**Hand-over note: granite shaft coring, visit to the customer's test hall**

The customer wants to sink shafts by coring: cut a closed ring groove, then lift the core out whole. They need a grooving robot in a workshop stand to prove the cut before anything goes underground. Parting and lifting the core come later. We would build one a year.

What it must do:
- Cut a groove 2,400 mm outside and 100 mm wide in granite, at least 280 mm below floor level. The hall floor inside the stand is granite.
- Cut smaller grooves, down to 2,100 mm outside, right through their test ring: 2,198 mm outside, 1,660 mm bore, 170 mm thick. It lies centred on the floor and stays there during full-size cuts.
- Run the diamond at 25 m/s or more, with a controlled total push of 4 kN. Allow for the rock dragging sideways as hard as we push.
- Carry its own cutting electronics, as it will underground. Wet granite slurry gets everywhere, and cuts last for hours.

What it must fit:
- Supply: 400 V three-phase, 36 kW; water at 6 bar, 40 l/min. Feed and turning may be controlled from their surface cabinet.
- Floor: a 7 m circle, 7 t in all with the test ring.
- Height: the crane carries loads across at 4.5 m, so the machine stays below that at every point of its travel. The hook itself reaches 8 m for installation.
- Operators watch from the front and must be able to stop everything from there, over two independent channels. The hall provides the fence.

Their fitters have hand tools, a grease gun and the crane. Wearing parts should come off without dismantling the machine.

Our side: a general fabrication and machine shop with welding, sheet and plate work, turning, milling and grinding. Outside firms do castings, forgings, gears, mouldings, heat treatment and plating, and the usual catalogues cover drives, bearings and hydraulics.

The designer's answer:

**A leg that must fit in its own groove**

The groove is only 100 mm wide, and whatever holds the cutter has to follow it down. One 2.4 m crown would be simplest, but 25 m/s at its rim means about 200 rpm and 53 g on every segment, and the 2,100 mm groove needs a second crown. I choose small diamond wheels on radial axes, carried round by a slow drum.

A single wheel 100 mm wide leaves no cut space for its leg. So I split the groove into two tracks. Each wheel is 50 mm wide and runs 2 mm off a leg 40 mm thick, 92 mm together. Two wheels sit outboard of their legs and cut the shaft wall; two sit inboard and cut the core. They alternate round the drum, so the two wheels of a track stand opposite each other. The tracks cover radii 1,149 to 1,199 and 1,100 to 1,150 mm, overlapping by only 1 mm. The outer wheel stops at 1,199 because it must still cut the full diameter at 280 mm depth when worn. Its axis goes down to 242 mm; 280 − 242 = 38 mm below it, a worn wheel spans √(63² − 38²) = 50 mm to either side, and so reaches √(1,199² + 50²) = 1,200 mm. Set at 1,198, it would leave the groove 2 mm too small there. Each leg keeps about 6 mm to the rock.

A 115 mm motor cannot go down this groove, so it lies in a carrier above and drives the wheel by a toothed belt inside the leg, 1:1 on 504 mm centres. A 140 mm wheel at 4,000 rpm gives 29 m/s, and still 26 m/s when worn to its 126 mm body. The 7.5 kW motor gives 18 N m, about 17 at the spindle, or 240 N at the rim.

The legs are C45, milled all over, because belt room, bearing seat and O-ring grooves must agree. The spindle is hardened stainless in two taper roller bearings, the outer one under the middle of the rim. Grease purges outward through a lip seal and labyrinth. The wheel comes off with four screws.

Each leg hangs from a slide with 250 mm of stroke, on two size 30 rails, pushed by a 6 kN actuator. Full bore needs positions 197 and 242 mm; drawing the slides in gives the smaller grooves.

**Hanging and feeding the drum**

I could feed each leg on its own, but that puts four long guides in the slurry. Feeding the whole drum needs one axis, above the dirt. Drum, tools, mast and drives weigh about 2.6 t by estimate, or 25 kN. That exceeds the 4 kN push, so the feed lowers the drum under control and never has to press.

The guide is a chromed hollow mast, 170 mm outside with a 25 mm wall, sliding in two bronze bushes in a hub. Three girders, 780 mm deep, hold the hub from three posts; their depth sets the bushes far apart. With 75 kN at the nut, each girder takes 25 kN over 1.0 m. Chord centres 620 mm apart then carry 40 kN each, under 7 MPa, so stiffness governs.

A 50 x 10 ball screw stands 180 mm in front of the mast's axis. Two 50 mm columns beside it tie the head plate to the carriage and take the thrust almost in line. The 2 kW motor drives through 25:1. Holding 25 kN takes 25,000 × 0.010 / 2π = 40 N m at the screw, 1.6 N m at the motor; the spring-applied brake holds 8. Rated feed is 50 kN, peak 75 kN.

**Turning without end**

If all four wheels drag with 1 kN at 1.15 m, the drum needs 4.6 kN m. A slewing ring with 168 teeth, a 21-tooth pinion and a 250:1 reducer rated at 800 N m give 6.4 kN m before losses; I rate the axis at 6. The motor could overload the reducer, so its drive limits the torque.

The stand must take that torque. Through the columns alone, each would see 6,000 / (2 × 0.172) = 17 kN. At the lower stop, with 840 mm free and both ends held, that is 17 kN × 420 mm / 12,270 mm³, about 600 MPa. Instead an arm on the carriage carries a bronze fork that slides on the rear post's rail. At 1.31 m the force is 4.6 kN, 6.9 at peak. The mast sees that peak as 6.9 kN × 836 mm / 362,000 mm³ = 16 MPa.

With opposed wheels, a drum that swings through 180° would also close the groove and need no slip ring. At 1.5 rpm it would reverse every 20 seconds for hours, winding a 25 mm slurry hose each time. I take endless turning. A slip ring with a rotary union sits above the head, and its lines pass down a tube that turns inside the mast. A stainless cabinet on the drum holds the four spindle drives on a water-cooled plate.

Seven lines hang in free loops to the head and four to the carriage, each clamped at its moving end. Under the drum, further loops follow the slides. Water passes a flow switch and a motor jacket on its way to two nozzles per wheel: 8 × 4 = 32 l/min. A 40 l/min pump lifts the slurry through a lance in the groove.

**One machine a year, mostly plate and tube**

At this volume no piece earns a mould or a casting pattern. Stand and girders are sawn tube and laser-cut plate, welded. Most plates are milled only where something must seat. Two things are too wide for our mills. The hub plates are therefore machined singly and welded into the girder star on one mandrel. The 1,850 mm decks are not milled; slewing ring and rail beds are levelled on them and bedded in 3 mm of epoxy. Shims take up the welding errors at the girder joints and at the legs.

Drives, reducers, ball screw, slewing ring, rails, actuators, bearings, belts, diamond rims, slip ring and switchgear are bought.

Stand and test ring go down first. The legs are built on a bench and hung under the lower deck. Then come cabinet, upper deck with slewing ring, carriage with mast, girder star and head. The crane lifts the module by eyes on the girders and lowers it into the stand. Lifted 2.6 m, its top is at 6.5 m, under the 8 m hook.

**Check against the brief**

The model that follows does not yet have the slides' lock or preload, the push measurement at the legs, the third stop button or the split bushes asked for below, and these hold up its release.

- Groove 2,400 x 100 mm: met on nominal sizes down to 280 mm, where it measures 2,401 with new wheels and 2,400 with worn ones. Below that it narrows toward 2,398 mm, because the wheels are round. Higher up it measures up to 2,402 outside and 101 across. Worn wheels have 0.1 mm to spare at 280 mm, less than the actuator pins' play in their 10.2 mm holes, so the slides need a lock or preload before release.
- Depth 280 mm: met. The limit switch leaves 312 mm, about 305 with worn wheels.
- Grooves down to 2,100 mm through the test ring: met; the slides reach about 2,010 mm.
- Rim speed: met, 29 m/s new and 26 worn.
- Push of 4 kN: reached, but not yet measured well enough to control. It is only 4% of the load cell's 100 kN range, and bush friction disturbs the reading. The weight hangs 0.18 m off the mast's axis, which loads each bush with 25 × 0.18 / 0.77 = 5.8 kN; at 0.1 friction the two hide 1.2 kN. The push must be measured below them, at the legs.
- Sideways drag: met by the turning axis, 4.6 kN m against 6. Missed by the spindles: 1 kN at a rim asks 70 N m and they have 36 at peak, so the wheels would stall first. Larger motors cannot cure this, as 4 kN at 25 m/s is 100 kW; the feed eases the push before a wheel stalls, and I ask the customer whether that will do. The 9 kN m peak asks 1,125 N m of an 800 N m reducer, so the drive must stay at 6 kN m unless the maker confirms a short-time rating.
- Electronics on board: met; spindle drives, breakers and controllers ride in the drum's cabinet.
- Slurry and long cuts: sealing life to be tested.
- Power: met by a limit on the spindles. The motors' ratings total 34 kW and the 24 V supply adds 1, which leaves only 1 kW for losses; at 90% efficiency the motors alone would draw 34 / 0.9 = 38 kW. The four spindle drives therefore share a limit of 26 kW, and the machine draws (26 + 4 + 1) / 0.9 = 34.4 kW. The 90% is assumed, but in a cut the feed only lowers a weight and turning takes 6 kN m × 0.157 rad/s = 0.9 kW: even at 80% that makes (26 + 1 + 1) / 0.8 = 35 kW. At that limit the feed backs off so that the rims hold 25 m/s, which slows the hardest cuts.
- Water: met, at most 32 l/min.
- Floor circle: met, 6.06 m over the brace feet.
- Height: met, 3.99 m at the upper stop.
- Mass: estimated at 5.6 t with the test ring, to be weighed; half a tonne more would still pass.
- Stops: met only with a third two-channel button, which isn't in the model yet. Each front post has one, but on the side that looks to the rear, and the surface cabinet with its stop button may stand elsewhere. The third comes loose, with 20 m of cable to the surface cabinet, as the fence is the hall's. The fitters screw it to the outside of the fence at the front. It is in series with the others, so nothing starts until it is connected.
- Service: met for the wheels, which come off with four screws each, and for belts and spindle bearings, which come out with their leg, held by four screws and four dowels. Missed for the mast and column bushes: they slide off only over the ends of their shafts, so the head or the carriage must come off first. These bushes and their wipers must be split lengthwise, and the halves of the column bushes clamped to each other, as they float in wide holes; how the joints keep grease in and slurry out has to be worked out. Spindles, bushes and slewing ring have grease nipples.

The tight places are my choice, but one stays open. The legs have 6 mm in the groove, the full-size inner wheels pass the test ring with 1 mm, and the carriers stop 17 mm above it. Play in the mast bushes can take half of that 1 mm, so the mast's bending has to be worked out and the ring centred to the wheels. The ring is too light to resist the wheels by weight alone, so it must be bedded in mortar, well under 17 mm thick.

design.py (build123d, millimetres) builds the pieces and their assembly, and ends with product, the parts list, where each made piece names the folder of its shop programs. Its other words: bodies: what moves as one, the first standing still; joins: how the copies of a body hold; joints: a tree, each at 0 in the pose drawn; after: joints that move first; stops: copies that meet at the end of a range; couples: gears, screws, belts and cables; cables: drawn only; order: each copy with the way it comes from, and how far; show: about six seconds of the product at work; stands: false if it is held, hung or bolted down; mounted: what a wall, door or bench holds; digs: goes into the ground; yearly: how many are made in a year; spec: the ratings, loads, sizes and flows of such a product; drives: what moves each axis; tools: tool points with their payload; unit: two parts of one bought reducer or screw. Part 1 of 6:

FILE: design.py
"""Shaft coring robot: the grooving module in its test stand.

A mast feeds a turning drum down out of a hexagonal stand. Four belt-driven diamond wheels slide out
under the drum and cut a ring groove, 2400 mm outside and 100 mm wide, round a granite core.
"""
import math

from build123d import *


# ---------------------------------------------------------------- stand
RING_R = 1700  # corner radius of the hexagon
SIDE = RING_R * math.cos(math.radians(30))
TUBE, TUBE_WALL, TUBE_R = 80, 8, 12
TOP = 2770
RING_Z = (80, 1650, TOP - TUBE / 2)
RING_IN = SIDE - TUBE
RING_HALF = (SIDE - TUBE / 2) * math.tan(math.radians(30))  # half a side, on the tube's centre line
MITRE = 30
POSTS = (330, 210, 90)  # right, left, rear
SIDES = (270, 30, 150)  # front, rear right, rear left
POST, POST_WALL, POST_R = 140, 12, 15
POST_X, POST_IN = SIDE - POST / 2, SIDE - POST
FOOT, FOOT_T, ANCHOR_PITCH, ANCHOR_D = 250, 20, 190, 22  # for M20 anchors
CAP_T = 8
POST_L = TOP - FOOT_T - CAP_T
EDGE_BREAK = 0.5  # at 45 degrees, on the cut edges of plates and sheets that a hand meets
VENT = 8  # lets the air out of closed tubes in welding
PAD_D, PAD_H, PAD_X, FRONT_PAD_X = 80, RING_Z[0] - TUBE / 2, 730, 270
LUG_T, LUG_BASE, LUG_REACH, LUG_R, LUG_GAP, LUG_HOLE = 15, 120, 60, 45, TUBE + 2, 21
BRACE_Z, BRACE_ANGLE, STAY_Z, STAY_ANGLE = 1390, 45, 1300, 50
GIRDER_Z = 1990
GIRDER_H = TOP - GIRDER_Z
RAIL_W, RAIL_D = 100, 40  # flat bar on the inside of a post: seat for a girder, and backing for a shield or guide for the torque arm
SHIELD_X = POST_IN - RAIL_D
SHIELD_T, SHIELD_BEND, SHIELD_HALF, SHIELD_LIP, SHIELD_LIP_ANGLE = 8, 12, 560, 55, 60
SKIRT_Z, SKIRT_H, SHIELD_Z, SHIELD_H = 60, 508, 570, 1415
SHIELD_BOLT_X, SKIRT_ROWS, SHIELD_ROWS = 25, (140, 500), (650, 1280, 1900)
PANEL_T, PANEL_BEND, PANEL_Z, PANEL_H = 6, 8, 50, 1630
PANEL_END, PANEL_SHORT, PANEL_RETURN = 740, 250, 320
PANEL_BOLT_X = (-600, -200, 200, 600)
JOINT_W, JOINT_T, JOINT_BOLT_X, JOINT_ROWS = 260, 20, 100, (80, 390, 700)
SHIM_T, SHIM_W = 3, 70  # picked from 1 to 5 thick, to take up the welding of stand and girders
EYE_R, EYE_HOLE, EYE_RISE = 45, 40, 45  # lifting eye on each girder
STOP_Z, STOP_PLATE, STOP_PLATE_T, STOP_SCREWS, STOP_CLIP_Y = 1430, (90, 160), 8, ((-20, -27), (20, 27)), 100  # stop buttons
BEARER, BEARER_WALL, BEARER_R, BEARER_L, BEARER_Y, BEARER_X = 40, 3, 6, 1370, -1540, (-700, 400)
CLEAT, CLEAT_T, BEARER_ACCESS = 40, 10, 18  # tapped lugs on the top ring and the girders; the platform is screwed to them from inside its bearers
CLEAT_X = [x + (BEARER + CLEAT_T) / 2 for x in BEARER_X]
CLEAT_Y = [TUBE / 2 - SIDE, *[-abs(x) * math.tan(math.radians(MITRE)) for x in CLEAT_X]]  # ring, left girder, right girder
STEP_W, STEP_T, STEP_BEND, STEP_LIP, STEP_Y = 260, 3, 4, 40, -620
STEP_L = BEARER_X[1] - BEARER_X[0] + BEARER + 20
GRANITE_D, GRANITE_BORE, GRANITE_H = 2198, 1660, 170
KERF_ANGLES, KERF_W, KERF_L, KERF_DEEP, GAP_ANGLE, GAP_W = (-118, -87, -77, -67, -57, -47, -37), 26, 170, 150, -100, 80

# ---------------------------------------------------------------- girder star and hub
CHORD_W, CHORD_H, CHORD_WALL, CHORD_R = 120, 160, 12, 15
HUB_IN = 190
HUB_OUT = HUB_IN + CHORD_W
END_X = POST_IN - JOINT_T - SHIM_T
CHORD_L = END_X - JOINT_T - HUB_OUT
WEB_T, WEB_H = 15, GIRDER_H - 2 * CHORD_H
PLATE_T = 25  # hub, head, carriage and deck plates
HUB_D, HUB_POST_L = 500, GIRDER_H - PLATE_T
SHELF_Z, SHELF_FRONT, SHELF_HALF = 2425, 250, 125
STRAP_W, STRAP_D, STRAP_WALL, STRAP_X, STRAP_Z, STRAP_L = 120, 40, 6, 600, 1960, 790

# ---------------------------------------------------------------- connector box and cable loops behind the left girder
# Places are along the girder and up; the two rows of lines stand so far off the box plate.
BOX_PLATE, BOX_PLATE_T, BOX_PLATE_AT, BOX_ROWS, BOX_EARTH = (580, 560), 10, (950, 2380), (45, 131), (1045, 2180)
BOX_AT, BOX_SIZE, BOX_BOLTS, SOCKET_L = (880, 2480), (320, 260, 170), (350, 290), 30
COUPLER_AT, COUPLER, COUPLER_BOLT_Y = (1150, 2480), (120, 80, 80), 55
ROW_Y = [-CHORD_W / 2 - BOX_PLATE_T - row for row in BOX_ROWS]
# From the surface cabinet, into the box's top: diameter, place, row.
SUPPLY_LINES = {"stop circuit": (8, 750, 1), "slew resolver": (8, 800, 1), "slew motor": (12, 850, 1), "feed encoder": (8, 800, 0), "feed motor": (14, 850, 0),
                "signals": (12, 900, 0), "mains": (22, 980, 0), "water": (20, 1120, 0), "slurry": (25, 1180, 0)}
# Out of its bottom, in loops that hang one inside the other and follow the feed: diameter, place at the box, place in the clamp, lowest point.
HEAD_LINES = {"slurry": (25, 1180, 285, 2120), "water": (20, 1120, 316, 2155), "mains": (22, 980, 346, 2185), "signals": (10, 900, 384, 2215),
              "feed motor": (12, 850, 403, 2235), "feed encoder": (8, 800, 421, 2250), "feed brake": (6, 750, 436, 2265)}
CARRIAGE_LINES = {"earth": (7, 900, 234, 2100), "slew encoder": (8, 850, 262, 2125), "slew motor": (12, 800, 278, 2150), "slew resolver": (8, 750, 306, 2170)}
HOSES = ("water", "slurry")  # these go through the coupler beside the box
# In its sides: side (-1 is toward the hub), height, row.
SIDE_SOCKETS = {"lower switch": (-1, 2395, 0), "load cell": (-1, 2480, 0), "upper switch": (-1, 2560, 0), "right stop": (-1, 2560, 1), "left stop": (1, 2480, 1), "earth": (1, 2395, 1)}
CLAMP_H, CLAMP_GRIP = 20, 0.4  # the clamps' bores are so much under the lines
HEAD_CLAMP, RISER_CLAMP = ((250, 462), 25, (260, 368, 452)), ((220, 320), 18, (248, 292))  # ends, depth of a half, screws
LOOP_ARM_W, LOOP_ARM_ROOT, LOOP_ARM_BOLTS = 40, 180, (195, 235)
RISER, RISER_X, RISER_BOLT_X = (60, 20, 700), 270, 15
LOOP_ARM_Y, RISER_Y = ROW_Y[0] + HEAD_CLAMP[1] + LOOP_ARM_W / 2, ROW_Y[1] - RISER_CLAMP[1] - RISER[1] / 2

# ---------------------------------------------------------------- feed axis
MAST_D, MAST_WALL, MAST_PCD, MAST_BOLTS = 170, 25, 145, 8
COLUMN_D, COLUMNS = 50, ((-85, -150), (85, -150))
SCREW_Y, SCREW_D, SCREW_LEAD, SCREW_END_Z, SCREW_SLOT = -180, 50, 10, 2150, 60
CARRIAGE_Z, HEAD_Z, RECESS, RECESS_PLAY = 1770, 3560, 5, 0.1
CARRIAGE_TOP, HEAD_TOP = CARRIAGE_Z + PLATE_T, HEAD_Z + PLATE_T
MAST_Z, MAST_L = CARRIAGE_TOP - RECESS, HEAD_Z - CARRIAGE_TOP + 2 * RECESS
FEED_STOP_D, HUB_STOP_H, HEAD_STOP_H, FEED_STOPS = 50, 40, 60, ((-190, 0), (190, 0))  # steel on steel
SWITCH_AT, SWITCH_H = (0, 160), HUB_STOP_H - 4  # the limit switches trip 8 before the stops meet, and stay 4 clear
FEED_RANGE = (TOP + HUB_STOP_H + HEAD_STOP_H - HEAD_Z, GIRDER_Z - PLATE_T - HUB_STOP_H - CARRIAGE_TOP)
MAST_SEAT, COLUMN_SEAT, TUBE_SEAT, MAST_BUSH_PCD = 200, 66, 82, 218
COLUMN_BUSH_PCD, COLUMN_BUSH_HOLE, THICK_WASHER = 80, 9, (6.4, 17, 3)  # the column bushes float in wide holes, and are tightened where the columns put them
SERVICE_D, SERVICE_WALL, SERVICE_TOP = 70, 4, 3645  # tube that turns inside the mast
# bushes: bore, outside, length, flange diameter, flange thickness; the tube's is pressed in, which closes its bore by 0.08
MAST_BUSH = (MAST_D + 0.2, MAST_SEAT - 0.06, 58, 236, 24)
COLUMN_BUSH = (COLUMN_D + 0.2, COLUMN_SEAT - 4, 50, 98, 20)
TUBE_BUSH = (SERVICE_D + 0.6, TUBE_SEAT + 0.09, 20, 96, 8)
MAST_WIPER, COLUMN_WIPER = (MAST_D, 185, 10), (COLUMN_D, 60, 7)  # in the bushes' flanges
GREASE_Z, GREASE_W, GREASE_DEEP, GREASE_WAY, MAST_NIPPLE, COLUMN_NIPPLE = 7, 4, 1, 3, 65, 270  # groove, hole and nipple's angle
BLOCK_Z, BLOCK_W, BLOCK_FRONT, BLOCK_BACK, BLOCK_H = SHELF_Z + PLATE_T, 240, 65, 80, 160
BLOCK_BOLTS = ((-85, -42), (85, -42), (-40, 62), (40, 62))  # from the screw's axis
COLUMN_PASS, MAST_PASS = COLUMN_D + 4, MAST_D + 10
NUT_D, NUT_L, NUT_FLANGE, NUT_FLATS, NUT_FLANGE_T, NUT_PCD = 75, 95, 110, 85, 16, 93  # DIN 69051, 50 x 10
NUT_ANGLES, NUT_SEAT, NUT_SEAT_L = (45, 75, 105, 135, 225, 255, 285, 315), NUT_D + 2, 80  # DIN 69051-5, hole pattern 2
CELL_T, CELL_FLANGE_T, CELL_WAIST, CELL_THREAD, CELL_COUNTERBORE = 60, 20, 86, 18, (18, 15)  # each flange has its own screws, so only the feed force crosses the waist
NUT_Z = BLOCK_Z + BLOCK_H + CELL_T
HEAD_D, THRUST_SEAT, THRUST_D, THRUST_H, THRUST_PCD = 520, 100, 146, 60, 124  # inside of the head
CONE_BORE, CONE_OD, CONE_T = 40, 80, 19.75  # taper roller bearing 30208
CUP_SEAT = CONE_OD - 0.04
CONE_LOW, CONE_WEB = -14, 12  # from the head plate's top face
CONE_HIGH = CONE_LOW + CONE_T + CONE_WEB
LOCK_NUT_D, LOCK_NUT_T = 58, 15  # KMFE8
DRIVE_END_D, DRIVE_END_Z, FEED_KEY, FEED_KEY_Z = 28, (54, 135), (8, 7, 50), 100
FEED_BOX, FEED_BOX_OFFSET, FEED_RATIO = (130, 170, 120), 50, 25
BRAKE_D, BRAKE_L, BRAKE_PCD = 103, 50, 90  # with a steel flange of its own for the disc to rub on, as the reducer's case is aluminium
LANTERN_Z, LANTERN_D, LANTERN_T, LANTERN_POST_D, LANTERN_R = 3780, 425, 20, 30, 185
LANTERN_ANGLES, LANTERN_HOLE = (-25, 50, 130, 205), 90
CAP_ID, CAP_WALL, CAP_SKIRT, CAP_RISE, CAP_FLAT, CAP_BEND = 426, 2, 42, 34, 110, 10
CAP_SCREW_ANGLES = (0, 90, 180, 270)
SLIP_D, SLIP_H, SLIP_PCD, SLIP_HUB_D, SLIP_HUB_H, SLIP_SET_Z = 190, 140, 160, 102, 35, 3622
SLIP_GAP, SLIP_GROMMET, SLIP_SLEEVE = 5, 22, (8.4, 12, 30)  # it rides on the service tube; sleeves that slide in rubber only keep it from turning
SLIP_TOP = LANTERN_Z - SLIP_GAP
SERVO, SERVO_L, SERVO_PILOT, SERVO_PCD, SERVO_SHAFT, SERVO_FLANGE_T = 115, 210, 95, 130, 19, 12
SERVO_SEAT, SERVO_RECESS = 120, (SERVO_PILOT + 0.05, 3.5)

# ---------------------------------------------------------------- slew axis
MODULE, RING_TEETH, PINION_TEETH, BACKLASH, HOB_CORNER = 6, 168, 21, 0.3, 1.2
GEAR_CENTRES = MODULE * (RING_TEETH + PINION_TEETH) / 2
SLEW_DRIVE_ANGLE, ENCODER_ANGLE = 150, 30
RACE_D, SLEW_BORE, SLEW_IN_PCD, SLEW_OUT_PCD, SLEW_BOLTS, SLEW_RING_H = 880, 770, 820, 940, 18, 60
CARRIAGE_D, CARRIAGE_HOLE, DRIVE_LOBE_R, ENCODER_LOBE_R = 870, 100, 130, 95
SLEW_COUNTERBORE = (26, 17)  # the outer ring is screwed from above
SLEW_REBATE, SLEW_REBATE_D = 3, RACE_D + 4  # seat and pilot of the inner ring, milled after welding
SLEW_NIPPLES, SLEW_PORT = 3, 6  # on the carriage plate, between the screws; each feeds the raceway through a port in the inner ring
# The torque arm hands the slewing torque to the rear post's rail. Its half outline is (x, y) on the carriage plate.
ARM, ARM_T, ARM_KEY_HOLE = ((130, 200), (130, 440), (100, 1130), (100, SHIELD_X - 12)), 20, 34
FORK_W, FORK_T, FORK_Y, FORK_PLAY, FORK_CORNER, FORK_HOLE = 200, 20, (1185, POST_IN - 5), 1, 11, 22  # wide holes, to line it up with the rail, which is greased
FORK_BOLTS, FORK_WASHER = ((-70, 1208), (70, 1208), (-70, 1256), (70, 1256)), (17, 30, 3)
CARRIAGE_CLIPS, CARRIAGE_EARTH = ((-300, 185), (200, 185)), (-250, 235)  # clips on the encoder's cable; earth screw
GUARD_R, GUARD_T, GUARD_H, GUARD_ARC = 85, 3, 64, 260
SLEW_PILOT, SLEW_FLANGE, SLEW_FLANGE_T, SLEW_PCD, SLEW_BOX_D, SLEW_BOX_H, SLEW_RATIO = 150, 230, 20, 200, 170, 220, 250
PINION_BORE, PINION_W, PINION_Z, PINION_KEY = 50, 53, 1712, (14, 3.8)  # DIN 6885 keyway
PINION_WASHER = (70, 8, 12)  # diameter, thickness, screw
ENCODER_PILOT, ENCODER_FLANGE, ENCODER_BOLTS, ENCODER_SHAFT = 36, 80, 62, 12
GAUGE_W, GAUGE_HUB_D, GAUGE_HUB_L, GAUGE_Z = 20, 36, 16, 1730  # measuring pinion

# ---------------------------------------------------------------- drum
DRUM_ANGLE = -40  # the way the cabinet faces
DECK_D, LOWER_Z, UPPER_Z = 1850, 1125, 1675
GROUT_T = 3  # the decks are too wide for the mills: slewing ring and rail beds are set level, and epoxy is poured under them
LOWER_TOP, UPPER_TOP = LOWER_Z + PLATE_T, UPPER_Z + PLATE_T
SLEW_Z, SLEW_H = UPPER_TOP + GROUT_T, SLEW_RING_H + 10
RIM_D, RIM_T, RIM_H, RIM_PARTS, RIM_ARC = 1820, 20, 90, 3, 119.95
PILLAR, PILLAR_WALL, PILLAR_R, PILLAR_AT, PILLAR_CAP_T = 100, 10, 15, 573, 20
PILLAR_L, PILLAR_BOLTS = UPPER_Z - LOWER_TOP - PILLAR_CAP_T, ((-17, -17), (17, 17))
SERVICE_FLANGE, SERVICE_FLANGE_T, SERVICE_PCD, SERVICE_PLAY = 150, 12, 122, 0.4
DECK_SEAL_D, DECK_SEAL_GRIP, DECK_SEAL_RIM = 80, 4, (96, 4)  # rubber in the upper deck, which grips each line and keeps it off the steel
SERVICE_LINES = {"mains": (22, 19, 0), "earth": (7, 26, 45), "slurry": (25, 17.5, 90), "water": (20, 20, 190), "signals": (10, 24, 270)}  # diameter, radius, angle
WAY_R, WAY_D, DECK_EARTH = 140, 60, (100, -380)  # cable ways through the lower deck, and its earth screw
CAB_X, CAB_W, CAB_H, CAB_DEEP, CAB_T, CAB_BEND = 170, 1000, 500, 386, 2, 3
CAB_BOLTS = ((45, -440), (45, 440), (340, -440), (340, 440))  # from the back wall, across
FRAME_T, FRAME_W, DOOR_T, DOOR_INSET, DOOR_BOLT_EDGE, DOOR_BOLTS = 12, 40, 3, 5, 20, (4, 6)
DOOR_SEAL_T, DOOR_GAP, SPACER_D = 6, 4, 10  # the spacers stop the door with its foam squeezed by a third
DOOR_Z = CAB_DEEP + FRAME_T + DOOR_GAP
HINGE_L, HINGE_D, HINGE_PIN, HINGE_LIFT, HINGE_RING, HINGE_X = 60, 12, 7, 22, 1, (100, 400)  # weld-on hinges at the far edge
BIG_GLANDS, BIG_GLAND_Z, BIG_GLAND_HOLE = (115, 245, 385), 70, 50.5
SMALL_GLANDS, SMALL_GLAND_X, SMALL_GLAND_HOLE = (-180, -60, 60, 180), 38, 32.5
BOSS_D, BOSS_H, BOSS_PITCH = 25, 20, (340, 860)  # inside of the cabinet
CAB_EARTH, DOOR_EARTH, FLOOR_SEAL = (38, -300), (90, -330), (10.7, 16, 1.5)
CHASSIS, CHASSIS_T, CHASSIS_X = (380, 900), 8, 260
COOLER, COOLER_Y, COOLER_BOLTS, COOLER_PORTS = (250, 380, 15), 245, (200, 350), ((-20, -130), (60, -130))  # behind the drives
STUB_D, STUB_L, STUB_HOLE, STUB_GRIP = 20, 25, 25, 0.6  # its ports reach out through the back wall, and squeeze their grommets
INVERTER, INVERTER_Y, INVERTER_BOLT_X = (250, 70, 200), (365, 285, 205, 125), 135
DIN_L, DIN_X, DIN_Y, DIN_BOLT_Y = 500, (110, -20), -190, (-235, 0, 235)  # EN 60715 rails, 35 x 7.5: one for 400 V, one for 24 V
DIN_UNITS = {  # rail, places, width, height, depth
    "Drive breaker": (0, (20, -34, -88, -142), 54, 90, 75), "Contactor": (0, (-205,), 55, 90, 110), "Breaker": (0, (-280,), 72, 90, 75), "Supply breaker": (0, (-350,), 54, 90, 75),
    "Actuator driver": (1, (0,), 90, 90, 60), "Controller": (1, (-100,), 90, 90, 75), "Safety controller": (1, (-175,), 45, 90, 110),
    "Circuit protector": (1, (-235,), 45, 90, 110), "Power supply": (1, (-345,), 110, 125, 150)}
TERMINAL_IN, TERMINAL_DOWN = 11, 18  # from a unit's end and from its front
BUSBAR, BUSBAR_Z, BUSBAR_PIN, POLE = (14, 216, 20), 42, (12, 4, 2), 18
STRIP, STRIP_AT, STRIP_BOLT_Y = (34, 220, 32), (-140, -70), 100
BOARD, BOARD_T, BOARD_AT, BOARD_BOLTS = (80, 110), 1.6, (-145, -330), (70, 100)
BOARD_PLUGS = ((-30, 25), (30, 25), (-30, -20), (30, -20))  # 24 V, RS-485, valve, probe
PUMP_AT, PUMP_BASE, PUMP_BOLTS = (-130, 400), (240, 170, 10), (200, 130)
MANIFOLD_AT, MANIFOLD, MANIFOLD_BORE_X, MANIFOLD_DEEP = (-360, 0), (60, 240, 40), -10, 205
MANIFOLD_PORTS, MANIFOLD_BOLTS = (-70, -25, 20, 65), ((19, -95), (19, 95))
FLOW_SWITCH_H, FLOW_SWITCH_HEAD, VALVE_L, STRAINER_L = 50, 25, 70, 90
G14, G12, G34 = 13.157, 20.955, 26.441  # ISO 228 pipe threads G1/4, G1/2 and G3/4
TAIL_L, TAIL_THREAD = 30, 10  # hose ends

# ---------------------------------------------------------------- tool units
UNIT_ANGLES = (-73, 17, 107, 197)  # on the drum
OUTBOARD = (True, False, True, False)  # the side of the leg on which the wheel runs: the two wheels of a track stand opposite
STROKE = 250
GUIDE_Y, GUIDE_X, GUIDE_L, GUIDE_PITCH, GUIDE_HOLES = 130, 590, 520, 80, 7  # size 30 profile rail
GUIDE_W, GUIDE_THREAD, GUIDE_COUNTERBORE = 28, 15, (15, 9)  # screwed from behind, so that its face has no holes to hold grit
BED_W, BED_T, BED_REBATE, BED_JACKS = 330, 20, 3, (460, 60)  # a milled plate with a shoulder for each rail, levelled by screws before the epoxy is poured
BED_BOLTS = [(x, y) for x in (-200, 0, 200) for y in (-85, 85)]
GUIDE_Z = LOWER_Z - GROUT_T - BED_T + BED_REBATE
RUNNER_H, RUNNER_BOLTS, RUNNER_THREAD, RUNNER_PITCH = 45, (60, 40), 10, 130
SLIDE_X, SLIDE_L, SLIDE_W, SLIDE_T, SLIDE_REBATE, SLIDE_RIDGE = 465, 290, 330, 16, 4, 198  # the runners' seats are milled after welding
SLIDE_CLAMPS = (220, 80)  # holes by which the carrier is held for milling
SLIDE_Z = GUIDE_Z - RUNNER_H - SLIDE_T
END_STOP, OVERTRAVEL = (25, 40, 80), 3  # the actuator's end switches stop the slide so far short of each stop
SLIDE_STOPS = (-OVERTRAVEL, STROKE + OVERTRAVEL)
END_STOP_X = (SLIDE_X + SLIDE_STOPS[0] - (SLIDE_L + END_STOP[0]) / 2, SLIDE_X + SLIDE_STOPS[1] + (SLIDE_L + END_STOP[0]) / 2)
RAM_X, RAM_Z, RAM_L, RAM_PIN, TAB_T, TAB_NOSE = 90, 1010, 420, 10.2, 6, 10  # actuator
LEG_X, LEG_T, LEG_W, LEG_TIP_R, LEG_TAPER, LEG_CORNER = 910, 40, 140, 56, 95, 6
WHEEL_Z, BELT_TEETH, PULLEY_TEETH, BELT_PITCH, BELT_W = 440, 152, 26, 8, 20  # HTD 8M
CENTRES = (BELT_TEETH - PULLEY_TEETH) * BELT_PITCH / 2
LEG_L = CENTRES + 62
MOTOR_Z = WHEEL_Z + CENTRES
COVER_T, FLOOR_T, POCKET_W, LEG_SEAT, WINDOW = 6, 7, 76, 62, 68  # the motor's pulley goes in through the window
BODY_T = LEG_T - COVER_T
CORD, CORD_GROOVE, CORD_DEEP, COVER_RING_R, FLANGE_RING_R, MOTOR_RING_R = 2.5, 3, 2, 41.5, 36.25, 41.25  # O-rings, squeezed by a fifth
COVER_BOLTS = ((-48.5, 0), (-24, -42), (-24, 42), *[(x, y) for x in (110, 240, 370) for y in (-52, 52)], (CENTRES + 52, 0))
TAKE_UP = 2  # the motor slides so far each way, drawn up by a screw, to tension the belt
BELT_PLUG_X = 270  # a tension gauge presses on the belt through this plug's hole
TENSION_BAR, TENSION_ENDS, TENSION_BOLT_Y, TENSION_AT = (74, 10), (-16, LEG_T - 4), 25, -7
MOTOR_PLATE, MOTOR_PLATE_BOLTS, MOTOR_PLATE_BORE = (116, 120, 16), (60, 102), 40
SPINDLE_MOTOR_L, SPINDLE_PLUGS, PLUG_L = 290, ((20, 19, 28), (20, -19, 24)), 30  # it lies inside the carrier, high above the core; power and resolver plugs in its end
MOTOR_SHOULDER, MOTOR_SHAFT_L, MOTOR_PULLEY_FLOOR = 4, 40, 24.5
JACKET_PORT_X, JACKET_PORT_Y = -20, 20  # the spray water cools the motor on its way
CHEEK_T, CHEEK_BOLTS, CHEEK_LOW, CHEEK_HIGH, CHEEK_HOLE = 12, (440, 494), 845, 1028, 34
CHEEK_DOWELS, DOWEL_D, DOWEL_L, DOWEL_DEEP = (420, 514), 10, 30, 19  # reamed through cheek and leg, once the wheel is set
CHEEK_WASHER = (13, 37, 3)  # each overlaps a dowel, and keeps it in
LEG_SHIM_T, LEG_SHIM_ENDS = 1, (406, 560)  # picked from 0.5 to 1.5 thick, to fill the welded fork
CARRIER_W = LEG_W + 2 * LEG_SHIM_T
CARRIER_X, CARRIER_Z, CARRIER_T, BULKHEAD_T, BULKHEAD_HOLE = (600, 885), (877, 1016), 6, 12, 100  # floor, roof and bulkhead close the cheeks to a box
HOUSING_R, HOUSING_PCD, HOUSING_ANGLES, HOUSING_FLANGE_T = 52, 92, (75, 127.5, 180, 232.5, 285), 9  # none over the belt
BEARING_BORE, BEARING_OD, BEARING_T, BEARING_CUP, BEARING_Z = 25, 47, 15, 11.5, -2  # two taper roller bearings 32005, back to back
BEARING_SHIM, HOUSING_WEB_D = (BEARING_BORE + 0.1, 35, 2), 41  # the shim is ground to leave 0.02 to 0.05 of end play once the rings are pressed
WEB_LOW = BEARING_Z + BEARING_T
WEB_HIGH = WEB_LOW + BEARING_SHIM[2]
SHOULDER_Z = WEB_HIGH + BEARING_T
SHAFT_SEAT, HOUSING_SEAT = BEARING_BORE + 0.01, BEARING_OD - 0.02  # k5 and N7
# Grease from a nipple in the spindle's end fills the bearings, lifts the outward lip of the seal, and is pushed out through the labyrinth
SEAL_D, SEAL_W, BELT_SEAL_W, HOUSING_TOP, GREASE_HOLE, GREASE_HOLE_Z = 35, 7, 4.5, 37.5, 2, 33
LABYRINTH_D, LABYRINTH_GAP, LABYRINTH_Z, LABYRINTH_GROOVES, LABYRINTH_GROOVE = 65, 0.5, 17, (20, 25, 30), (2, 1.5)
NOSE_D, SPINDLE_FLANGE_Z = LABYRINTH_D - 2 * LABYRINTH_GAP, HOUSING_TOP + LABYRINTH_GAP
PULLEY_BORE, PULLEY_KEY, PULLEY_KEY_Z, SHAFT_END = 20, (6, 6, 14), -15, -25.5  # DIN 6885
PULLEY_WASHER, SPINDLE_WASHER, PULLEY_FLOOR = (30, 5, 6), (30, 6, 8), -26
WHEEL_D, WHEEL_W, WHEEL_GAP, WHEEL_BODY_D, WHEEL_CUP_D, WHEEL_SEAT, WHEEL_PCD, WHEEL_EYE = 140, 50, 2, 126, 112, 45, 50, 25
WHEEL_FACE = WHEEL_GAP + WHEEL_W - 1
SPRAY_X, SPRAY, SPRAY_BOLTS = 155, (145, 170, 44), ((5, -52), (5, 52))
SPRAY_FEED_Y, SPRAY_CROSS_X, SPRAY_CROSS_L, SPRAY_COUNTERBORE = -67, -50, 142, (15, 9)
NOZZLE_Y, NOZZLE_L, NOZZLE_BORE = 52, 12, 1.9  # two flat fans, each 67 wide across the rim
LANCE_D, LANCE_WALL, LANCE_Y, LANCE_Z, LANCE_L, LANCE_STAYS, LANCE_STAY_T, PROBE_Y = 34, 5, -215, 400, 580, (903, 964), 8, -150
LANCE_X, LANCE_PLAY, LANCE_WAY, ELBOW_Z, ELBOW_L = -6, 0.4, (250, -260), 19, 42
PROBE_NOSE, PROBE_ROD_D, PROBE_ROD_L = 30, 8, 470  # the level probe's rod reaches down the groove to the lance's mouth
BORE_D, GROOVE_W = 2400, 100
# slide positions at which the outboard wheels cut the shaft wall and the inboard ones the core
CUT_OUT = BORE_D / 2 - 1 - WHEEL_W - WHEEL_GAP - LEG_T - LEG_X
CUT_IN = BORE_D / 2 - GROOVE_W + WHEEL_W + WHEEL_GAP - LEG_X

# ---------------------------------------------------------------- catalogue units: stop station, board standoff, P-clip, ring terminal
STATION_A = 68  # box, square
STATION_H = 53  # box height, without the button
STATION_BASE_H = 27  # height of the grey base
STATION_WALL = 2.5  # wall thickness
STATION_FIX_X = 40  # fixing holes apart, across
STATION_FIX_Y = 54  # fixing holes apart, top to bottom
STATION_FIX = 4.5  # fixing hole
STATION_ENTRY = 20.4  # cable entry hole, top and bottom
STATION_COLLAR = 29.5  # collar diameter
STATION_COLLAR_H = 11  # collar height
STATION_HEAD = 40  # mushroom head diameter
STATION_HEAD_H = 19  # head height
STATION_RISE = 39  # head's top above the lid
STATION_TRAVEL = 5  # travel to the latch
STATION_GUARD = 0  # guard ring height, 0 for none
STANDOFF_M = 3  # both threads, major diameter
STANDOFF_PITCH = 0.5  # thread pitch
STANDOFF_L = 10  # length of the hexagon, the height that it gives
STANDOFF_STUD = 6  # stud length
STANDOFF_AF = 5.5  # width across flats
STANDOFF_DEPTH = 6  # female thread depth
CLIP_D = 8  # diameter of the cable, pipe or hose that it holds
CLIP_W = 12  # width of the steel band
CLIP_T = 0.8  # thickness of the band
CLIP_LINER = 1.5  # thickness of the rubber under the band
CLIP_BEND = 1.5  # inner radius of the upper leg's bend
CLIP_HOLE = 5.3  # screw hole
CLIP_HX = 12.5  # from the bundle's axis to the screw
CLIP_END = 18.5  # from the bundle's axis to the legs' end
CLIP_RUN = 4.7  # straight rubber on the lower leg
CLIP_ARC = 281  # how far the rubber goes round the loop
CLIP_WIDE = 14.4  # width over the rubber
EARTH_HOLE = 8.4  # hole in the palm
EARTH_B = 13  # palm width
EARTH_T = 2.0  # palm thickness
EARTH_L = 30  # length overall
EARTH_TUBE = 7.5  # tube diameter
EARTH_INNER = 5.5  # tube bore
EARTH_BARREL = 11  # tube length for the crimp

# Turned pieces as (radius, z), from the lower end up: the outside, then the inside.
THRUST_OUT = [(THRUST_SEAT / 2 - 1.03, -PLATE_T), (THRUST_SEAT / 2 - 0.03, 1 - PLATE_T), (THRUST_SEAT / 2 - 0.03, 0), (THRUST_D / 2, 0), (THRUST_D / 2, THRUST_H - 1), (THRUST_D / 2 - 1, THRUST_H)]
THRUST_IN = [(CUP_SEAT / 2 + 1, -PLATE_T), (CUP_SEAT / 2, 2 - PLATE_T), (CUP_SEAT / 2, CONE_LOW + CONE_T), (35, CONE_LOW + CONE_T), (35, CONE_HIGH), (CUP_SEAT / 2, CONE_HIGH), (CUP_SEAT / 2, THRUST_H - 1), (CUP_SEAT / 2 + 1, THRUST_H)]
HOUSING_OUT = [(LEG_SEAT / 2 - 0.52, -FLOOR_T), (LEG_SEAT / 2 - 0.02, 0.5 - FLOOR_T), (LEG_SEAT / 2 - 0.02, 0), (HOUSING_R, 0), (HOUSING_R, HOUSING_FLANGE_T),
               (NOSE_D / 2, HOUSING_FLANGE_T), (NOSE_D / 2, HOUSING_TOP - 0.5), (NOSE_D / 2 - 0.5, HOUSING_TOP)]
HOUSING_IN = [(HOUSING_SEAT / 2 + 0.4, -FLOOR_T), (HOUSING_SEAT / 2, 1 - FLOOR_T), (HOUSING_SEAT / 2, WEB_LOW), (HOUSING_WEB_D / 2, WEB_LOW), (HOUSING_WEB_D / 2, WEB_HIGH),
              (HOUSING_SEAT / 2, WEB_HIGH), (HOUSING_SEAT / 2, HOUSING_TOP - 1), (HOUSING_SEAT / 2 + 0.4, HOUSING_TOP)]
SPINDLE_OUT = [(PULLEY_BORE / 2 - 0.51, SHAFT_END), (PULLEY_BORE / 2 - 0.01, SHAFT_END + 0.5), (PULLEY_BORE / 2 - 0.01, BEARING_Z + 0.5), (SHAFT_SEAT / 2 - 0.5, BEARING_Z + 0.5), (SHAFT_SEAT / 2, BEARING_Z + 1),
               (SHAFT_SEAT / 2, SHOULDER_Z), (SEAL_D / 2 - 0.8, SHOULDER_Z), (SEAL_D / 2, SHOULDER_Z + 1.6), (SEAL_D / 2, SPINDLE_FLANGE_Z),
               (LABYRINTH_D / 2 - 0.02, SPINDLE_FLANGE_Z), (LABYRINTH_D / 2 - 0.02, WHEEL_SEAT - 0.5), (LABYRINTH_D / 2 - 0.52, WHEEL_SEAT)]
WHEEL_OUT = [(WHEEL_BODY_D / 2 - 0.5, WHEEL_GAP + 1), (WHEEL_BODY_D / 2, WHEEL_GAP + 1.5), (WHEEL_BODY_D / 2, WHEEL_FACE - 0.5), (WHEEL_BODY_D / 2 - 0.5, WHEEL_FACE)]
WHEEL_IN = [(WHEEL_CUP_D / 2 + 0.5, WHEEL_GAP + 1), (WHEEL_CUP_D / 2, WHEEL_GAP + 1.5), (WHEEL_CUP_D / 2, LABYRINTH_Z), (LABYRINTH_D / 2 + 0.5, LABYRINTH_Z),
            (LABYRINTH_D / 2, LABYRINTH_Z + 0.5), (LABYRINTH_D / 2, WHEEL_SEAT), (WHEEL_EYE / 2, WHEEL_SEAT), (WHEEL_EYE / 2, WHEEL_FACE)]
PINION_TIP = MODULE * (PINION_TEETH + 2) / 2
PINION_OUT = [(PINION_TIP - 2, 0), (PINION_TIP, 2), (PINION_TIP, PINION_W - 2), (PINION_TIP - 2, PINION_W)]
PINION_IN = [(PINION_BORE / 2, 0), (PINION_BORE / 2, PINION_W - 1), (PINION_BORE / 2 + 1, PINION_W)]
GAUGE_OUT = [(PINION_TIP, 0), (PINION_TIP, GAUGE_W), (GAUGE_HUB_D / 2, GAUGE_W), (GAUGE_HUB_D / 2, GAUGE_W + GAUGE_HUB_L - 1), (GAUGE_HUB_D / 2 - 1, GAUGE_W + GAUGE_HUB_L)]
GAUGE_IN = [(ENCODER_SHAFT / 2, 0), (ENCODER_SHAFT / 2, GAUGE_W + GAUGE_HUB_L)]

# Folded sheets as the corners of their outer face, (x, z).
LIP_X, LIP_Z = SHIELD_LIP * math.cos(math.radians(SHIELD_LIP_ANGLE)), SHIELD_LIP * math.sin(math.radians(SHIELD_LIP_ANGLE))
SHIELD_FOLD = [(-SHIELD_HALF - LIP_X, LIP_Z), (-SHIELD_HALF, 0), (SHIELD_HALF, 0), (SHIELD_HALF + LIP_X, LIP_Z)]
CORNER_X = RING_IN * math.tan(math.radians(30))
CORNER_FOLD = [(-CORNER_X - PANEL_RETURN * math.cos(math.radians(60)), PANEL_RETURN * math.sin(math.radians(60))), (-CORNER_X, 0), (PANEL_END, 0)]
STEP_FOLD = [(-STEP_W / 2, STEP_LIP), (-STEP_W / 2, 0), (STEP_W / 2, 0), (STEP_W / 2, STEP_LIP)]
CAB_FOLD = [(0, CAB_DEEP), (0, 0), (CAB_H, 0), (CAB_H, CAB_DEEP)]

# Threads and screws, and the depths of the blind threads. Screws on the module go in with thread locker, pipe threads with sealant.
MAST_THREAD, COLUMN_THREAD, LANTERN_THREAD, CAP_THREAD, BLOCK_THREAD, STOP_THREAD, MANIFOLD_THREAD = 29, 45, 24, 14, 29, 24, 17
COVER_THREAD, HOUSING_THREAD, SPRAY_THREAD, CHEEK_THREAD, SHAFT_THREAD, SPRAY_INLET_THREAD, PLUG_THREAD = 12, 10, 18, 22, 17, 13, 11
RAIL_THREAD, THRUST_THREAD, DOOR_THREAD, TENSION_THREAD, CLIP_THREAD, LANCE_THREAD = 15, 19, 6.5, 17, 12, 19
NIPPLE_THREAD, DRAW_THREAD, RISER_THREAD, CLAMP_THREAD = 10, 14, 24, 18
PITCH = {3: 0.5, 4: 0.7, 5: 0.8, 6: 1, 8: 1.25, 10: 1.5, 12: 1.75, 16: 2, 18: 1, 20: 2.5, G14: 1.337, G12: 1.814, G34: 1.814}
CLEAR = {3: 3.4, 4: 4.5, 5: 5.5, 6: 6.6, 8: 9, 10: 11, 12: 13.5, 16: 17.5, 20: 22}
SOCKET_HEAD = {3: (5.5, 2.5), 4: (7, 3), 5: (8.5, 4), 6: (10, 5), 8: (13, 6), 10: (16, 8), 12: (18, 10), 16: (24, 14), 20: (30, 17)}
HEXAGON = {8: (13, 5.3), 10: (16, 6.4), 16: (24, 10), 20: (30, 12.5)}  # across flats, bolt head
SUNK = 2.24  # ISO 10642 head, in diameters
LOW = (Align.CENTER, Align.CENTER, Align.MIN)
HIGH = (Align.CENTER, Align.CENTER, Align.MAX)


# ================================================================ features
def polar(radius, angle):
    return radius * math.cos(math.radians(angle)), radius * math.sin(math.radians(angle))


def circle_of(pcd, count, start=0, centre=(0, 0)):
    return [tuple(c + v for c, v in zip(centre, polar(pcd / 2, start + 360 * k / count))) for k in range(count)]


def corners(dx, dy, centre=(0, 0)):
    return [(centre[0] + i * dx / 2, centre[1] + j * dy / 2) for i in (-1, 1) for j in (-1, 1)]


def turned(points, angle):
    c, s = polar(1, angle)
    return [(x * c - y * s, x * s + y * c) for x, y in points]


def upper(z):
    """A face that looks up, at height z."""
    return Pos(0, 0, z)


def facing(origin, normal, x_dir=None):
    return Location(Plane(origin=origin, z_dir=normal, x_dir=x_dir))


def on(face, points):
    """Places on a face: given as a height (looking up) or as a location."""
    face = upper(face) if isinstance(face, (int, float)) else face
    return [face * Pos(x, y) for x, y in points]


def under(z, points):
    """Places on a face that looks down."""
    return [Pos(x, y, z) * Rot(180, 0, 0) for x, y in points]


def drill(places, d, depth, point=False):
    with Locations(*places):
        Cylinder(d / 2, depth, align=HIGH, mode=Mode.SUBTRACT)
        if point:
            with Locations((0, 0, -depth)):
                Cone(0, d / 2, 0.3 * d, align=HIGH, mode=Mode.SUBTRACT)


def core_drill(d):
    return round((d - PITCH[d]) * 10 + 0.01) / 10


def tap_blind(places, d, depth):
    drill(places, d, depth)
    drill(places, core_drill(d), depth + 3 * PITCH[d], point=True)


def countersink(places, d, depth):
    drill(places, CLEAR[d], depth)
    with Locations(*places):
        Cone(CLEAR[d] / 2, SUNK * d / 2, (SUNK * d - CLEAR[d]) / 2, align=HIGH, mode=Mode.SUBTRACT)


def seat(places, d, depth, lead=1):
    """A bored seat with its lead-in chamfer."""
    drill(places, d, depth)
    with Locations(*places):
        Cone(d / 2, d / 2 + lead, lead, align=HIGH, mode=Mode.SUBTRACT)


def rod(d, low, high, at=None, mode=Mode.ADD):
    with Locations((at or Pos()) * Pos(0, 0, low)):
        Cylinder(d / 2, high - low, align=LOW, mode=mode)


def block(dx, dy, low, high, at=(0, 0), mode=Mode.ADD):
    with Locations((*at, low)):
        Box(dx, dy, high - low, align=LOW, mode=mode)


def box_section(plane, w, h, wall, r):
    with BuildSketch(plane) as section:
        RectangleRounded(w, h, r)
        RectangleRounded(w - 2 * wall, h - 2 * wall, r - wall, mode=Mode.SUBTRACT)
    return section.sketch


def half_section(outside, inside=None):
    inside = inside or [(0, outside[0][1]), (0, outside[-1][1])]
    with BuildSketch(Plane.XZ) as section:
        with BuildLine():
            Polyline(*outside, *inside[::-1], close=True)
        make_face()
    return section.sketch


def folded_section(path, t, r):
    """The edge view of a sheet whose folds all turn the same way."""
    points = [Vector(*p) for p in path]
    normals = [Vector(-(b - a).Y, (b - a).X).normalized() for a, b in zip(points, points[1:])]
    mitres = [normals[0], *[(m + n) / (1 + m.dot(n)) for m, n in zip(normals, normals[1:])], normals[-1]]
    inner = [p + m * t for p, m in zip(points, mitres)]
    with BuildSketch(Plane.XZ) as section:
        with BuildLine():
            FilletPolyline(*points, radius=r + t)
            FilletPolyline(*inner, radius=r)
            Line(points[0], inner[0])
            Line(points[-1], inner[-1])
        make_face()
    return section.sketch


def cut_edges(sheet):
    """Where the four cut faces of a folded sheet meet its two skins and each other."""
    faces = sheet.faces()
    ends = faces.filter_by(Plane.XZ)
    tips = faces.filter_by(GeomType.PLANE).filter_by(Plane.XZ, reverse=True).sort_by(SortBy.AREA)[:2]
    return list(dict.fromkeys([*ends.edges(), *tips.edges()]))


def outline_edges(plate):
    """The outline of a flat piece, on both faces."""
    return [edge for face in plate.faces().filter_by(Plane.XY) for edge in face.outer_wire().edges()]


def bush_profile(bore, outside, length, flange, t, wiper=None):
    mouth = [(bore / 2, t - wiper[2]), (wiper[1] / 2, t - wiper[2]), (wiper[1] / 2, t - 0.5), (wiper[1] / 2 + 0.5, t)] if wiper else [(bore / 2, t - 1), (bore / 2 + 1, t)]
    return ([(outside / 2 - 1, -length), (outside / 2, 2 - length), (outside / 2, 0), (flange / 2, 0), (flange / 2, t - 0.5), (flange / 2 - 0.5, t)],
            [(bore / 2 + 1, -length), (bore / 2, 1 - length), *mouth])


def nipple_face(bush, angle):
    return facing((*polar(bush[3] / 2, angle), GREASE_Z), (*polar(1, angle), 0), (0, 0, 1))


def flank(teeth, radius):
    """Half a tooth's angle at that radius, in degrees: 20 degree involute."""
    pitch_r = MODULE * teeth / 2
    base = pitch_r * math.cos(math.radians(20))
    involute = lambda r: math.tan(math.acos(base / r)) - math.acos(base / r)
    return math.degrees((math.pi * MODULE / 2 - BACKLASH) / (2 * pitch_r) + involute(pitch_r) - involute(max(radius, base)))


def pinion_gaps():
    """The gaps between the teeth of a pinion that has a tooth on +x, with the root that the hob's corner leaves."""
    pitch_r, half, pressure = MODULE * PINION_TEETH / 2, 180 / PINION_TEETH, math.radians(20)
    deep = 1.25 * MODULE - HOB_CORNER
    aside = math.pi * MODULE / 4 + BACKLASH / 2 - deep * math.tan(pressure) - HOB_CORNER / math.cos(pressure)
    root = [turned([(pitch_r - deep - HOB_CORNER * math.cos(b), deep * math.tan(b) + HOB_CORNER * math.sin(b))], math.degrees((aside - deep * math.tan(b)) / pitch_r))[0]
            for b in map(math.radians, (0, 20, 40, 55, 63, 68, 70))]
    start = math.hypot(*root[-1])
    side = [root[-1], *[polar(r, half - flank(PINION_TEETH, r)) for k in range(1, 6) for r in [start + (PINION_TIP + 1 - start) * (k / 5) ** 1.5]]]
    with BuildSketch() as gap:
        with BuildLine():
            for curve in (root, side):
                for s in (1, -1):
                    Spline(*[(x, s * y) for x, y in curve])
            for x, y in (root[0], side[-1]):
                Line((x, y), (x, -y))
        make_face()
    with BuildSketch() as gaps:
        with PolarLocations(0, PINION_TEETH, half):
            add(gap.sketch)
    return gaps.sketch


# Hole patterns that two pieces share.
MAST_HOLES = circle_of(MAST_PCD, MAST_BOLTS, 180 / MAST_BOLTS)
MAST_BUSH_HOLES = circle_of(MAST_BUSH_PCD, 4, 45)
COLUMN_BUSH_HOLES = circle_of(COLUMN_BUSH_PCD, 3, 90)
COLUMN_SEAT_HOLES = [(x + u, y + v) for x, y in COLUMNS for u, v in COLUMN_BUSH_HOLES]
HEAD_STOPS = (*FEED_STOPS, SWITCH_AT)  # the third is the limit switch's flag
LOOP_ARM_HOLES = turned([(x, LOOP_ARM_Y) for x in LOOP_ARM_BOLTS], POSTS[1])
RISER_HOLES = turned([(RISER_X + s * RISER_BOLT_X, RISER_Y) for s in (-1, 1)], POSTS[1])
COUPLER_HOLES = [(0, s * COUPLER_BOLT_Y) for s in (-1, 1)]
BOX_PLATE_HOLES = [(x + u - BOX_PLATE_AT[0], y + v - BOX_PLATE_AT[1]) for (x, y), holes in ((BOX_AT, corners(*BOX_BOLTS)), (COUPLER_AT, COUPLER_HOLES), (BOX_EARTH, [(0, 0)])) for u, v in holes]
BEARER_FACES = [facing((-BEARER / 2, 0, y - BEARER_Y), (-1, 0, 0)) for y in CLEAT_Y]
SCREW_AT = (0, SCREW_Y)
NUT_HOLES = [polar(NUT_PCD / 2, a) for a in NUT_ANGLES]
THRUST_HOLES, THRUST_FOOT_HOLES = circle_of(THRUST_PCD, 4, 45), circle_of(THRUST_PCD, 4)
LANTERN_POSTS = [polar(LANTERN_R, a) for a in LANTERN_ANGLES]
SLIP_HOLES = circle_of(SLIP_PCD, 4, 0)
SERVO_HOLES = circle_of(SERVO_PCD, 4, 45)
BRAKE_HOLES = circle_of(BRAKE_PCD, 3, 90)
SLEW_IN_HOLES, SLEW_OUT_HOLES = circle_of(SLEW_IN_PCD, SLEW_BOLTS), circle_of(SLEW_OUT_PCD, SLEW_BOLTS)
SLEW_GREASE_HOLES = circle_of(SLEW_IN_PCD, SLEW_NIPPLES, 180 / SLEW_BOLTS)
SLEW_BOX_HOLES = circle_of(SLEW_PCD, 6, 30)
ENCODER_HOLES = circle_of(ENCODER_BOLTS, 4, 45)
DRIVE_AT, ENCODER_AT = polar(GEAR_CENTRES, SLEW_DRIVE_ANGLE), polar(GEAR_CENTRES, ENCODER_ANGLE)
SERVICE_HOLES = circle_of(SERVICE_PCD, 4, 0)
PILLARS = corners(2 * PILLAR_AT, 2 * PILLAR_AT)
PILLAR_HOLES = [(x + u, y + v) for x, y in PILLARS for u, v in PILLAR_BOLTS]
JOINT_HOLES = [(x, y) for y in JOINT_ROWS for x in (-JOINT_BOLT_X, JOINT_BOLT_X)]
SHIELD_HOLES = [(x, z) for z in SHIELD_ROWS for x in (-SHIELD_BOLT_X, SHIELD_BOLT_X)]
SKIRT_HOLES = [(x, z) for z in SKIRT_ROWS for x in (-SHIELD_BOLT_X, SHIELD_BOLT_X)]
CORNER_PANEL_HOLES = [(x, z) for z in RING_Z[:2] for x in PANEL_BOLT_X]
SIDE_PANEL_HOLES = [(x, z) for x, z in CORNER_PANEL_HOLES if x < PANEL_SHORT]
GUIDE_BOLT_X = [GUIDE_PITCH * (k - (GUIDE_HOLES - 1) / 2) for k in range(GUIDE_HOLES)]
GUIDE_BOLTS = [(x, y) for x in GUIDE_BOLT_X for y in (-GUIDE_Y, GUIDE_Y)]
BED_HOLES = [p for a in UNIT_ANGLES for p in turned([(GUIDE_X + x, y) for x, y in BED_BOLTS], a)]
RUNNERS = [(x, y) for y in (-GUIDE_Y, GUIDE_Y) for x in (-RUNNER_PITCH / 2, RUNNER_PITCH / 2)]
SLIDE_HOLES = [p for centre in RUNNERS for p in corners(*RUNNER_BOLTS, centre)]
HOUSING_HOLES = [polar(HOUSING_PCD / 2, a) for a in HOUSING_ANGLES]
WHEEL_HOLES = circle_of(WHEEL_PCD, 4, 45)
DOOR_HOLES = [(DOOR_BOLT_EDGE + (CAB_H - 2 * DOOR_BOLT_EDGE) * i / (DOOR_BOLTS[0] - 1), (CAB_W - 2 * DOOR_BOLT_EDGE) * (j / (DOOR_BOLTS[1] - 1) - 0.5))
              for i in range(DOOR_BOLTS[0]) for j in range(DOOR_BOLTS[1]) if i in (0, DOOR_BOLTS[0] - 1) or j in (0, DOOR_BOLTS[1] - 1)]
COOLER_HOLES = corners(*COOLER_BOLTS, (0, COOLER_Y))
STUB_HOLES = [(CHASSIS_X + x, COOLER_Y + y) for x, y in COOLER_PORTS]
WAYS = [polar(WAY_R, a + 45) for a in UNIT_ANGLES] + turned([LANCE_WAY], UNIT_ANGLES[0])
CLIP_HOLES = [(x, y - CLIP_HX) for x, y in CARRIAGE_CLIPS]

ARM_KEY_HOLES = [(x, y) for x, y in SLEW_IN_HOLES if y > 0 and abs(x) < ARM[0][0]]
INVERTER_HOLES = [(x, y) for y in INVERTER_Y for x in (-INVERTER_BOLT_X, INVERTER_BOLT_X)]
DIN_HOLES = [(x, DIN_Y + y) for x in DIN_X for y in DIN_BOLT_Y]
STRIP_HOLES = [(STRIP_AT[0], STRIP_AT[1] + y) for y in (-STRIP_BOLT_Y, STRIP_BOLT_Y)]
MANIFOLD_HOLES = [(MANIFOLD_AT[0] + x, MANIFOLD_AT[1] + y) for x, y in MANIFOLD_BOLTS]
LEG_EDGES = [facing((0, s * LEG_W / 2, -LEG_T / 2), (0, s, 0), (1, 0, 0)) for s in (-1, 1)]
CHEEK_FACES, DOWEL_FACES = [[edge * Pos(x, 0, 0) for edge in LEG_EDGES for x in places] for places in (CHEEK_BOLTS, CHEEK_DOWELS)]
BELT_PLUG = [LEG_EDGES[1] * Pos(BELT_PLUG_X, 0, 0)]
MOTOR_PLATE_HOLES = corners(*MOTOR_PLATE_BOLTS, (CENTRES, 0))
DRAW_FACE = [facing((MOTOR_PLATE[0] / 2, 0, TENSION_AT), (1, 0, 0))]
GREASE_FACE = [facing((SEAL_D / 2, 0, GREASE_HOLE_Z), (1, 0, 0))]
TENSION_FACES = [facing((LEG_L, s * TENSION_BOLT_Y, -LEG_T / 2), (1, 0, 0)) for s in (-1, 1)]
TENSION_HOLES, DRAW_HOLE = [(LEG_T / 2, s * TENSION_BOLT_Y) for s in (-1, 1)], [(TENSION_AT, 0)]
SPRAY_INLET = [facing((SPRAY[0] / 2, SPRAY_FEED_Y, SPRAY[2] / 2), (1, 0, 0), (0, 0, 1))]
SPRAY_PLUG = [facing((SPRAY_CROSS_X, -SPRAY[1] / 2, SPRAY[2] / 2), (0, -1, 0))]
SPRAY_NOZZLES = [facing((-SPRAY[0] / 2, s * NOZZLE_Y, SPRAY[2] / 2), (-1, 0, 0), (0, 0, 1)) for s in (-1, 1)]
CAB_HOLES = [(CAB_X + x, y) for x, y in CAB_BOLTS]


# ================================================================ stand
def ring_bar(start_mitred, vent_x, panel_holes=()):
    """A ring tube along x, with +y outward."""
    with BuildPart() as tube:
        extrude(box_section(Plane.YZ, TUBE, TUBE, TUBE_WALL, TUBE_R), RING_HALF + TUBE, both=True)
        split(bisect_by=Plane((RING_HALF, 0, 0), z_dir=(*polar(1, -MITRE), 0)), keep=Keep.BOTTOM)
        start = Plane((-RING_HALF, 0, 0), z_dir=(*polar(1, 180 + MITRE), 0)) if start_mitred else Plane((POST / 2, 0, 0), z_dir=(-1, 0, 0))
        split(bisect_by=start, keep=Keep.BOTTOM)
        inner_face = Pos(0, -TUBE / 2, 0) * Rot(90, 0, 0)
        drill(on(inner_face, [(vent_x, 0)]), VENT, TUBE_WALL)
        if panel_holes:
            drill(on(inner_face, [(x, 0) for x in panel_holes]), 8, TUBE_WALL)
    return tube.part


def make_ring_tube():
    return ring_bar(True, 0)


def make_panel_ring_tube():
    return ring_bar(True, 0, PANEL_BOLT_X)


def make_half_ring_tube():
    return ring_bar(False, RING_HALF / 2)


def upright(w, h, wall, r, length):
    with BuildPart() as tube:
        extrude(box_section(Plane.XY, w, h, wall, r), length)
    return tube.part


def make_post():
    return upright(POST, POST, POST_WALL, POST_R, POST_L)


def make_post_cap():
    with BuildPart() as cap:
        with BuildSketch():
            RectangleRounded(POST, POST, POST_R)
        extrude(amount=CAP_T)
    return cap.part


def make_foot():
    with BuildPart() as foot:
        with BuildSketch():
            RectangleRounded(FOOT, FOOT, 15)
        extrude(amount=FOOT_T)
        drill(on(FOOT_T, [(0, 0), *corners(ANCHOR_PITCH, ANCHOR_PITCH)]), ANCHOR_D, FOOT_T)  # the middle hole drains the tube
    return foot.part


def make_pad():
    with BuildPart() as pad:
        rod(PAD_D, 0, PAD_H)
    return pad.part


def make_post_rail():
    with BuildPart() as rail:
        block(RAIL_W, RAIL_D, 0, GIRDER_Z - FOOT_T)
        tap_blind(on(Pos(0, -RAIL_D / 2, -FOOT_T) * Rot(90, 0, 0), SKIRT_HOLES + SHIELD_HOLES), 10, RAIL_THREAD)
    return rail.part


def make_seat_plate():
    with BuildPart() as plate:
        with BuildSketch():
            RectangleRounded(JOINT_W, GIRDER_H, 10, align=(Align.CENTER, Align.MIN))
        extrude(amount=JOINT_T)
        chamfer(outline_edges(plate), EDGE_BREAK)
        drill(on(JOINT_T, JOINT_HOLES), 16, JOINT_T)
    return plate.part


def make_girder_shim():
    """It slides in from the side, over the bolts."""
    with BuildPart() as shim:
        with BuildSketch():
            with Locations((JOINT_W / 2, 0)):
                Rectangle(SHIM_W, GIRDER_H, align=(Align.MAX, Align.MIN))
            with Locations(*[(JOINT_BOLT_X / 2, y) for y in JOINT_ROWS]):
                SlotCenterToCenter(JOINT_BOLT_X, CLEAR[16], mode=Mode.SUBTRACT)
        extrude(amount=SHIM_T)
    return shim.part


def make_lug():
    with BuildPart() as lug:
        with BuildSketch():
            with BuildLine():
                Polyline((LUG_REACH, LUG_R), (0, LUG_BASE / 2), (0, -LUG_BASE / 2), (LUG_REACH, -LUG_R))
                ThreePointArc((LUG_REACH, -LUG_R), (LUG_REACH + LUG_R, 0), (LUG_REACH, LUG_R))
            make_face()
        extrude(amount=LUG_T)
        drill(on(LUG_T, [(LUG_REACH, 0)]), LUG_HOLE, LUG_T)
    return lug.part


def strut_length(height, angle):
    return (height - FOOT_T) / math.sin(math.radians(angle))


def strut(height, angle):
    """A sloping tube along x, with its pin at the origin and its foot cut level."""
    length = strut_length(height, angle)
    with BuildPart() as tube:
        extrude(box_section(Plane.YZ.offset(-TUBE / 2), TUBE, TUBE, TUBE_WALL, TUBE_R), length + 2 * TUBE)
        split(bisect_by=Plane((length, 0, 0), z_dir=(math.sin(math.radians(angle)), 0, -math.cos(math.radians(angle)))), keep=Keep.BOTTOM)
        drill([Pos(0, -TUBE / 2, 0) * Rot(90, 0, 0)], LUG_HOLE, TUBE)
    return tube.part


def make_brace():
    return strut(BRACE_Z, BRACE_ANGLE)


def make_stay():
    return strut(STAY_Z, STAY_ANGLE)


def shield_sheet(bottom, height, holes):
    with BuildPart() as sheet:
        extrude(folded_section(SHIELD_FOLD, SHIELD_T, SHIELD_BEND), height, dir=(0, 1, 0))
        chamfer(cut_edges(sheet), EDGE_BREAK)
        drill(on(Pos(0, -bottom, SHIELD_T), holes), CLEAR[10], SHIELD_T)
    return sheet.part


def make_shield():
    return shield_sheet(SHIELD_Z, SHIELD_H, SHIELD_HOLES)


def make_shield_skirt():
    return shield_sheet(SKIRT_Z, SKIRT_H, SKIRT_HOLES)


def make_corner_panel():
    with BuildPart() as panel:
        extrude(folded_section(CORNER_FOLD, PANEL_T, PANEL_BEND), PANEL_H, dir=(0, 1, 0))
        chamfer(cut_edges(panel), EDGE_BREAK)
        drill(on(Pos(0, -PANEL_Z, PANEL_T), CORNER_PANEL_HOLES), CLEAR[8], PANEL_T)
    return panel.part


def make_side_panel():
    with BuildPart() as panel:
        with BuildSketch():
            with Locations((-PANEL_END, 0)):
                RectangleRounded(PANEL_END + PANEL_SHORT, PANEL_H, 10, align=(Align.MIN, Align.MIN))
        extrude(amount=PANEL_T)
        chamfer(outline_edges(panel), EDGE_BREAK)
        drill(on(Pos(0, -PANEL_Z, PANEL_T), SIDE_PANEL_HOLES), CLEAR[8], PANEL_T)
    return panel.part
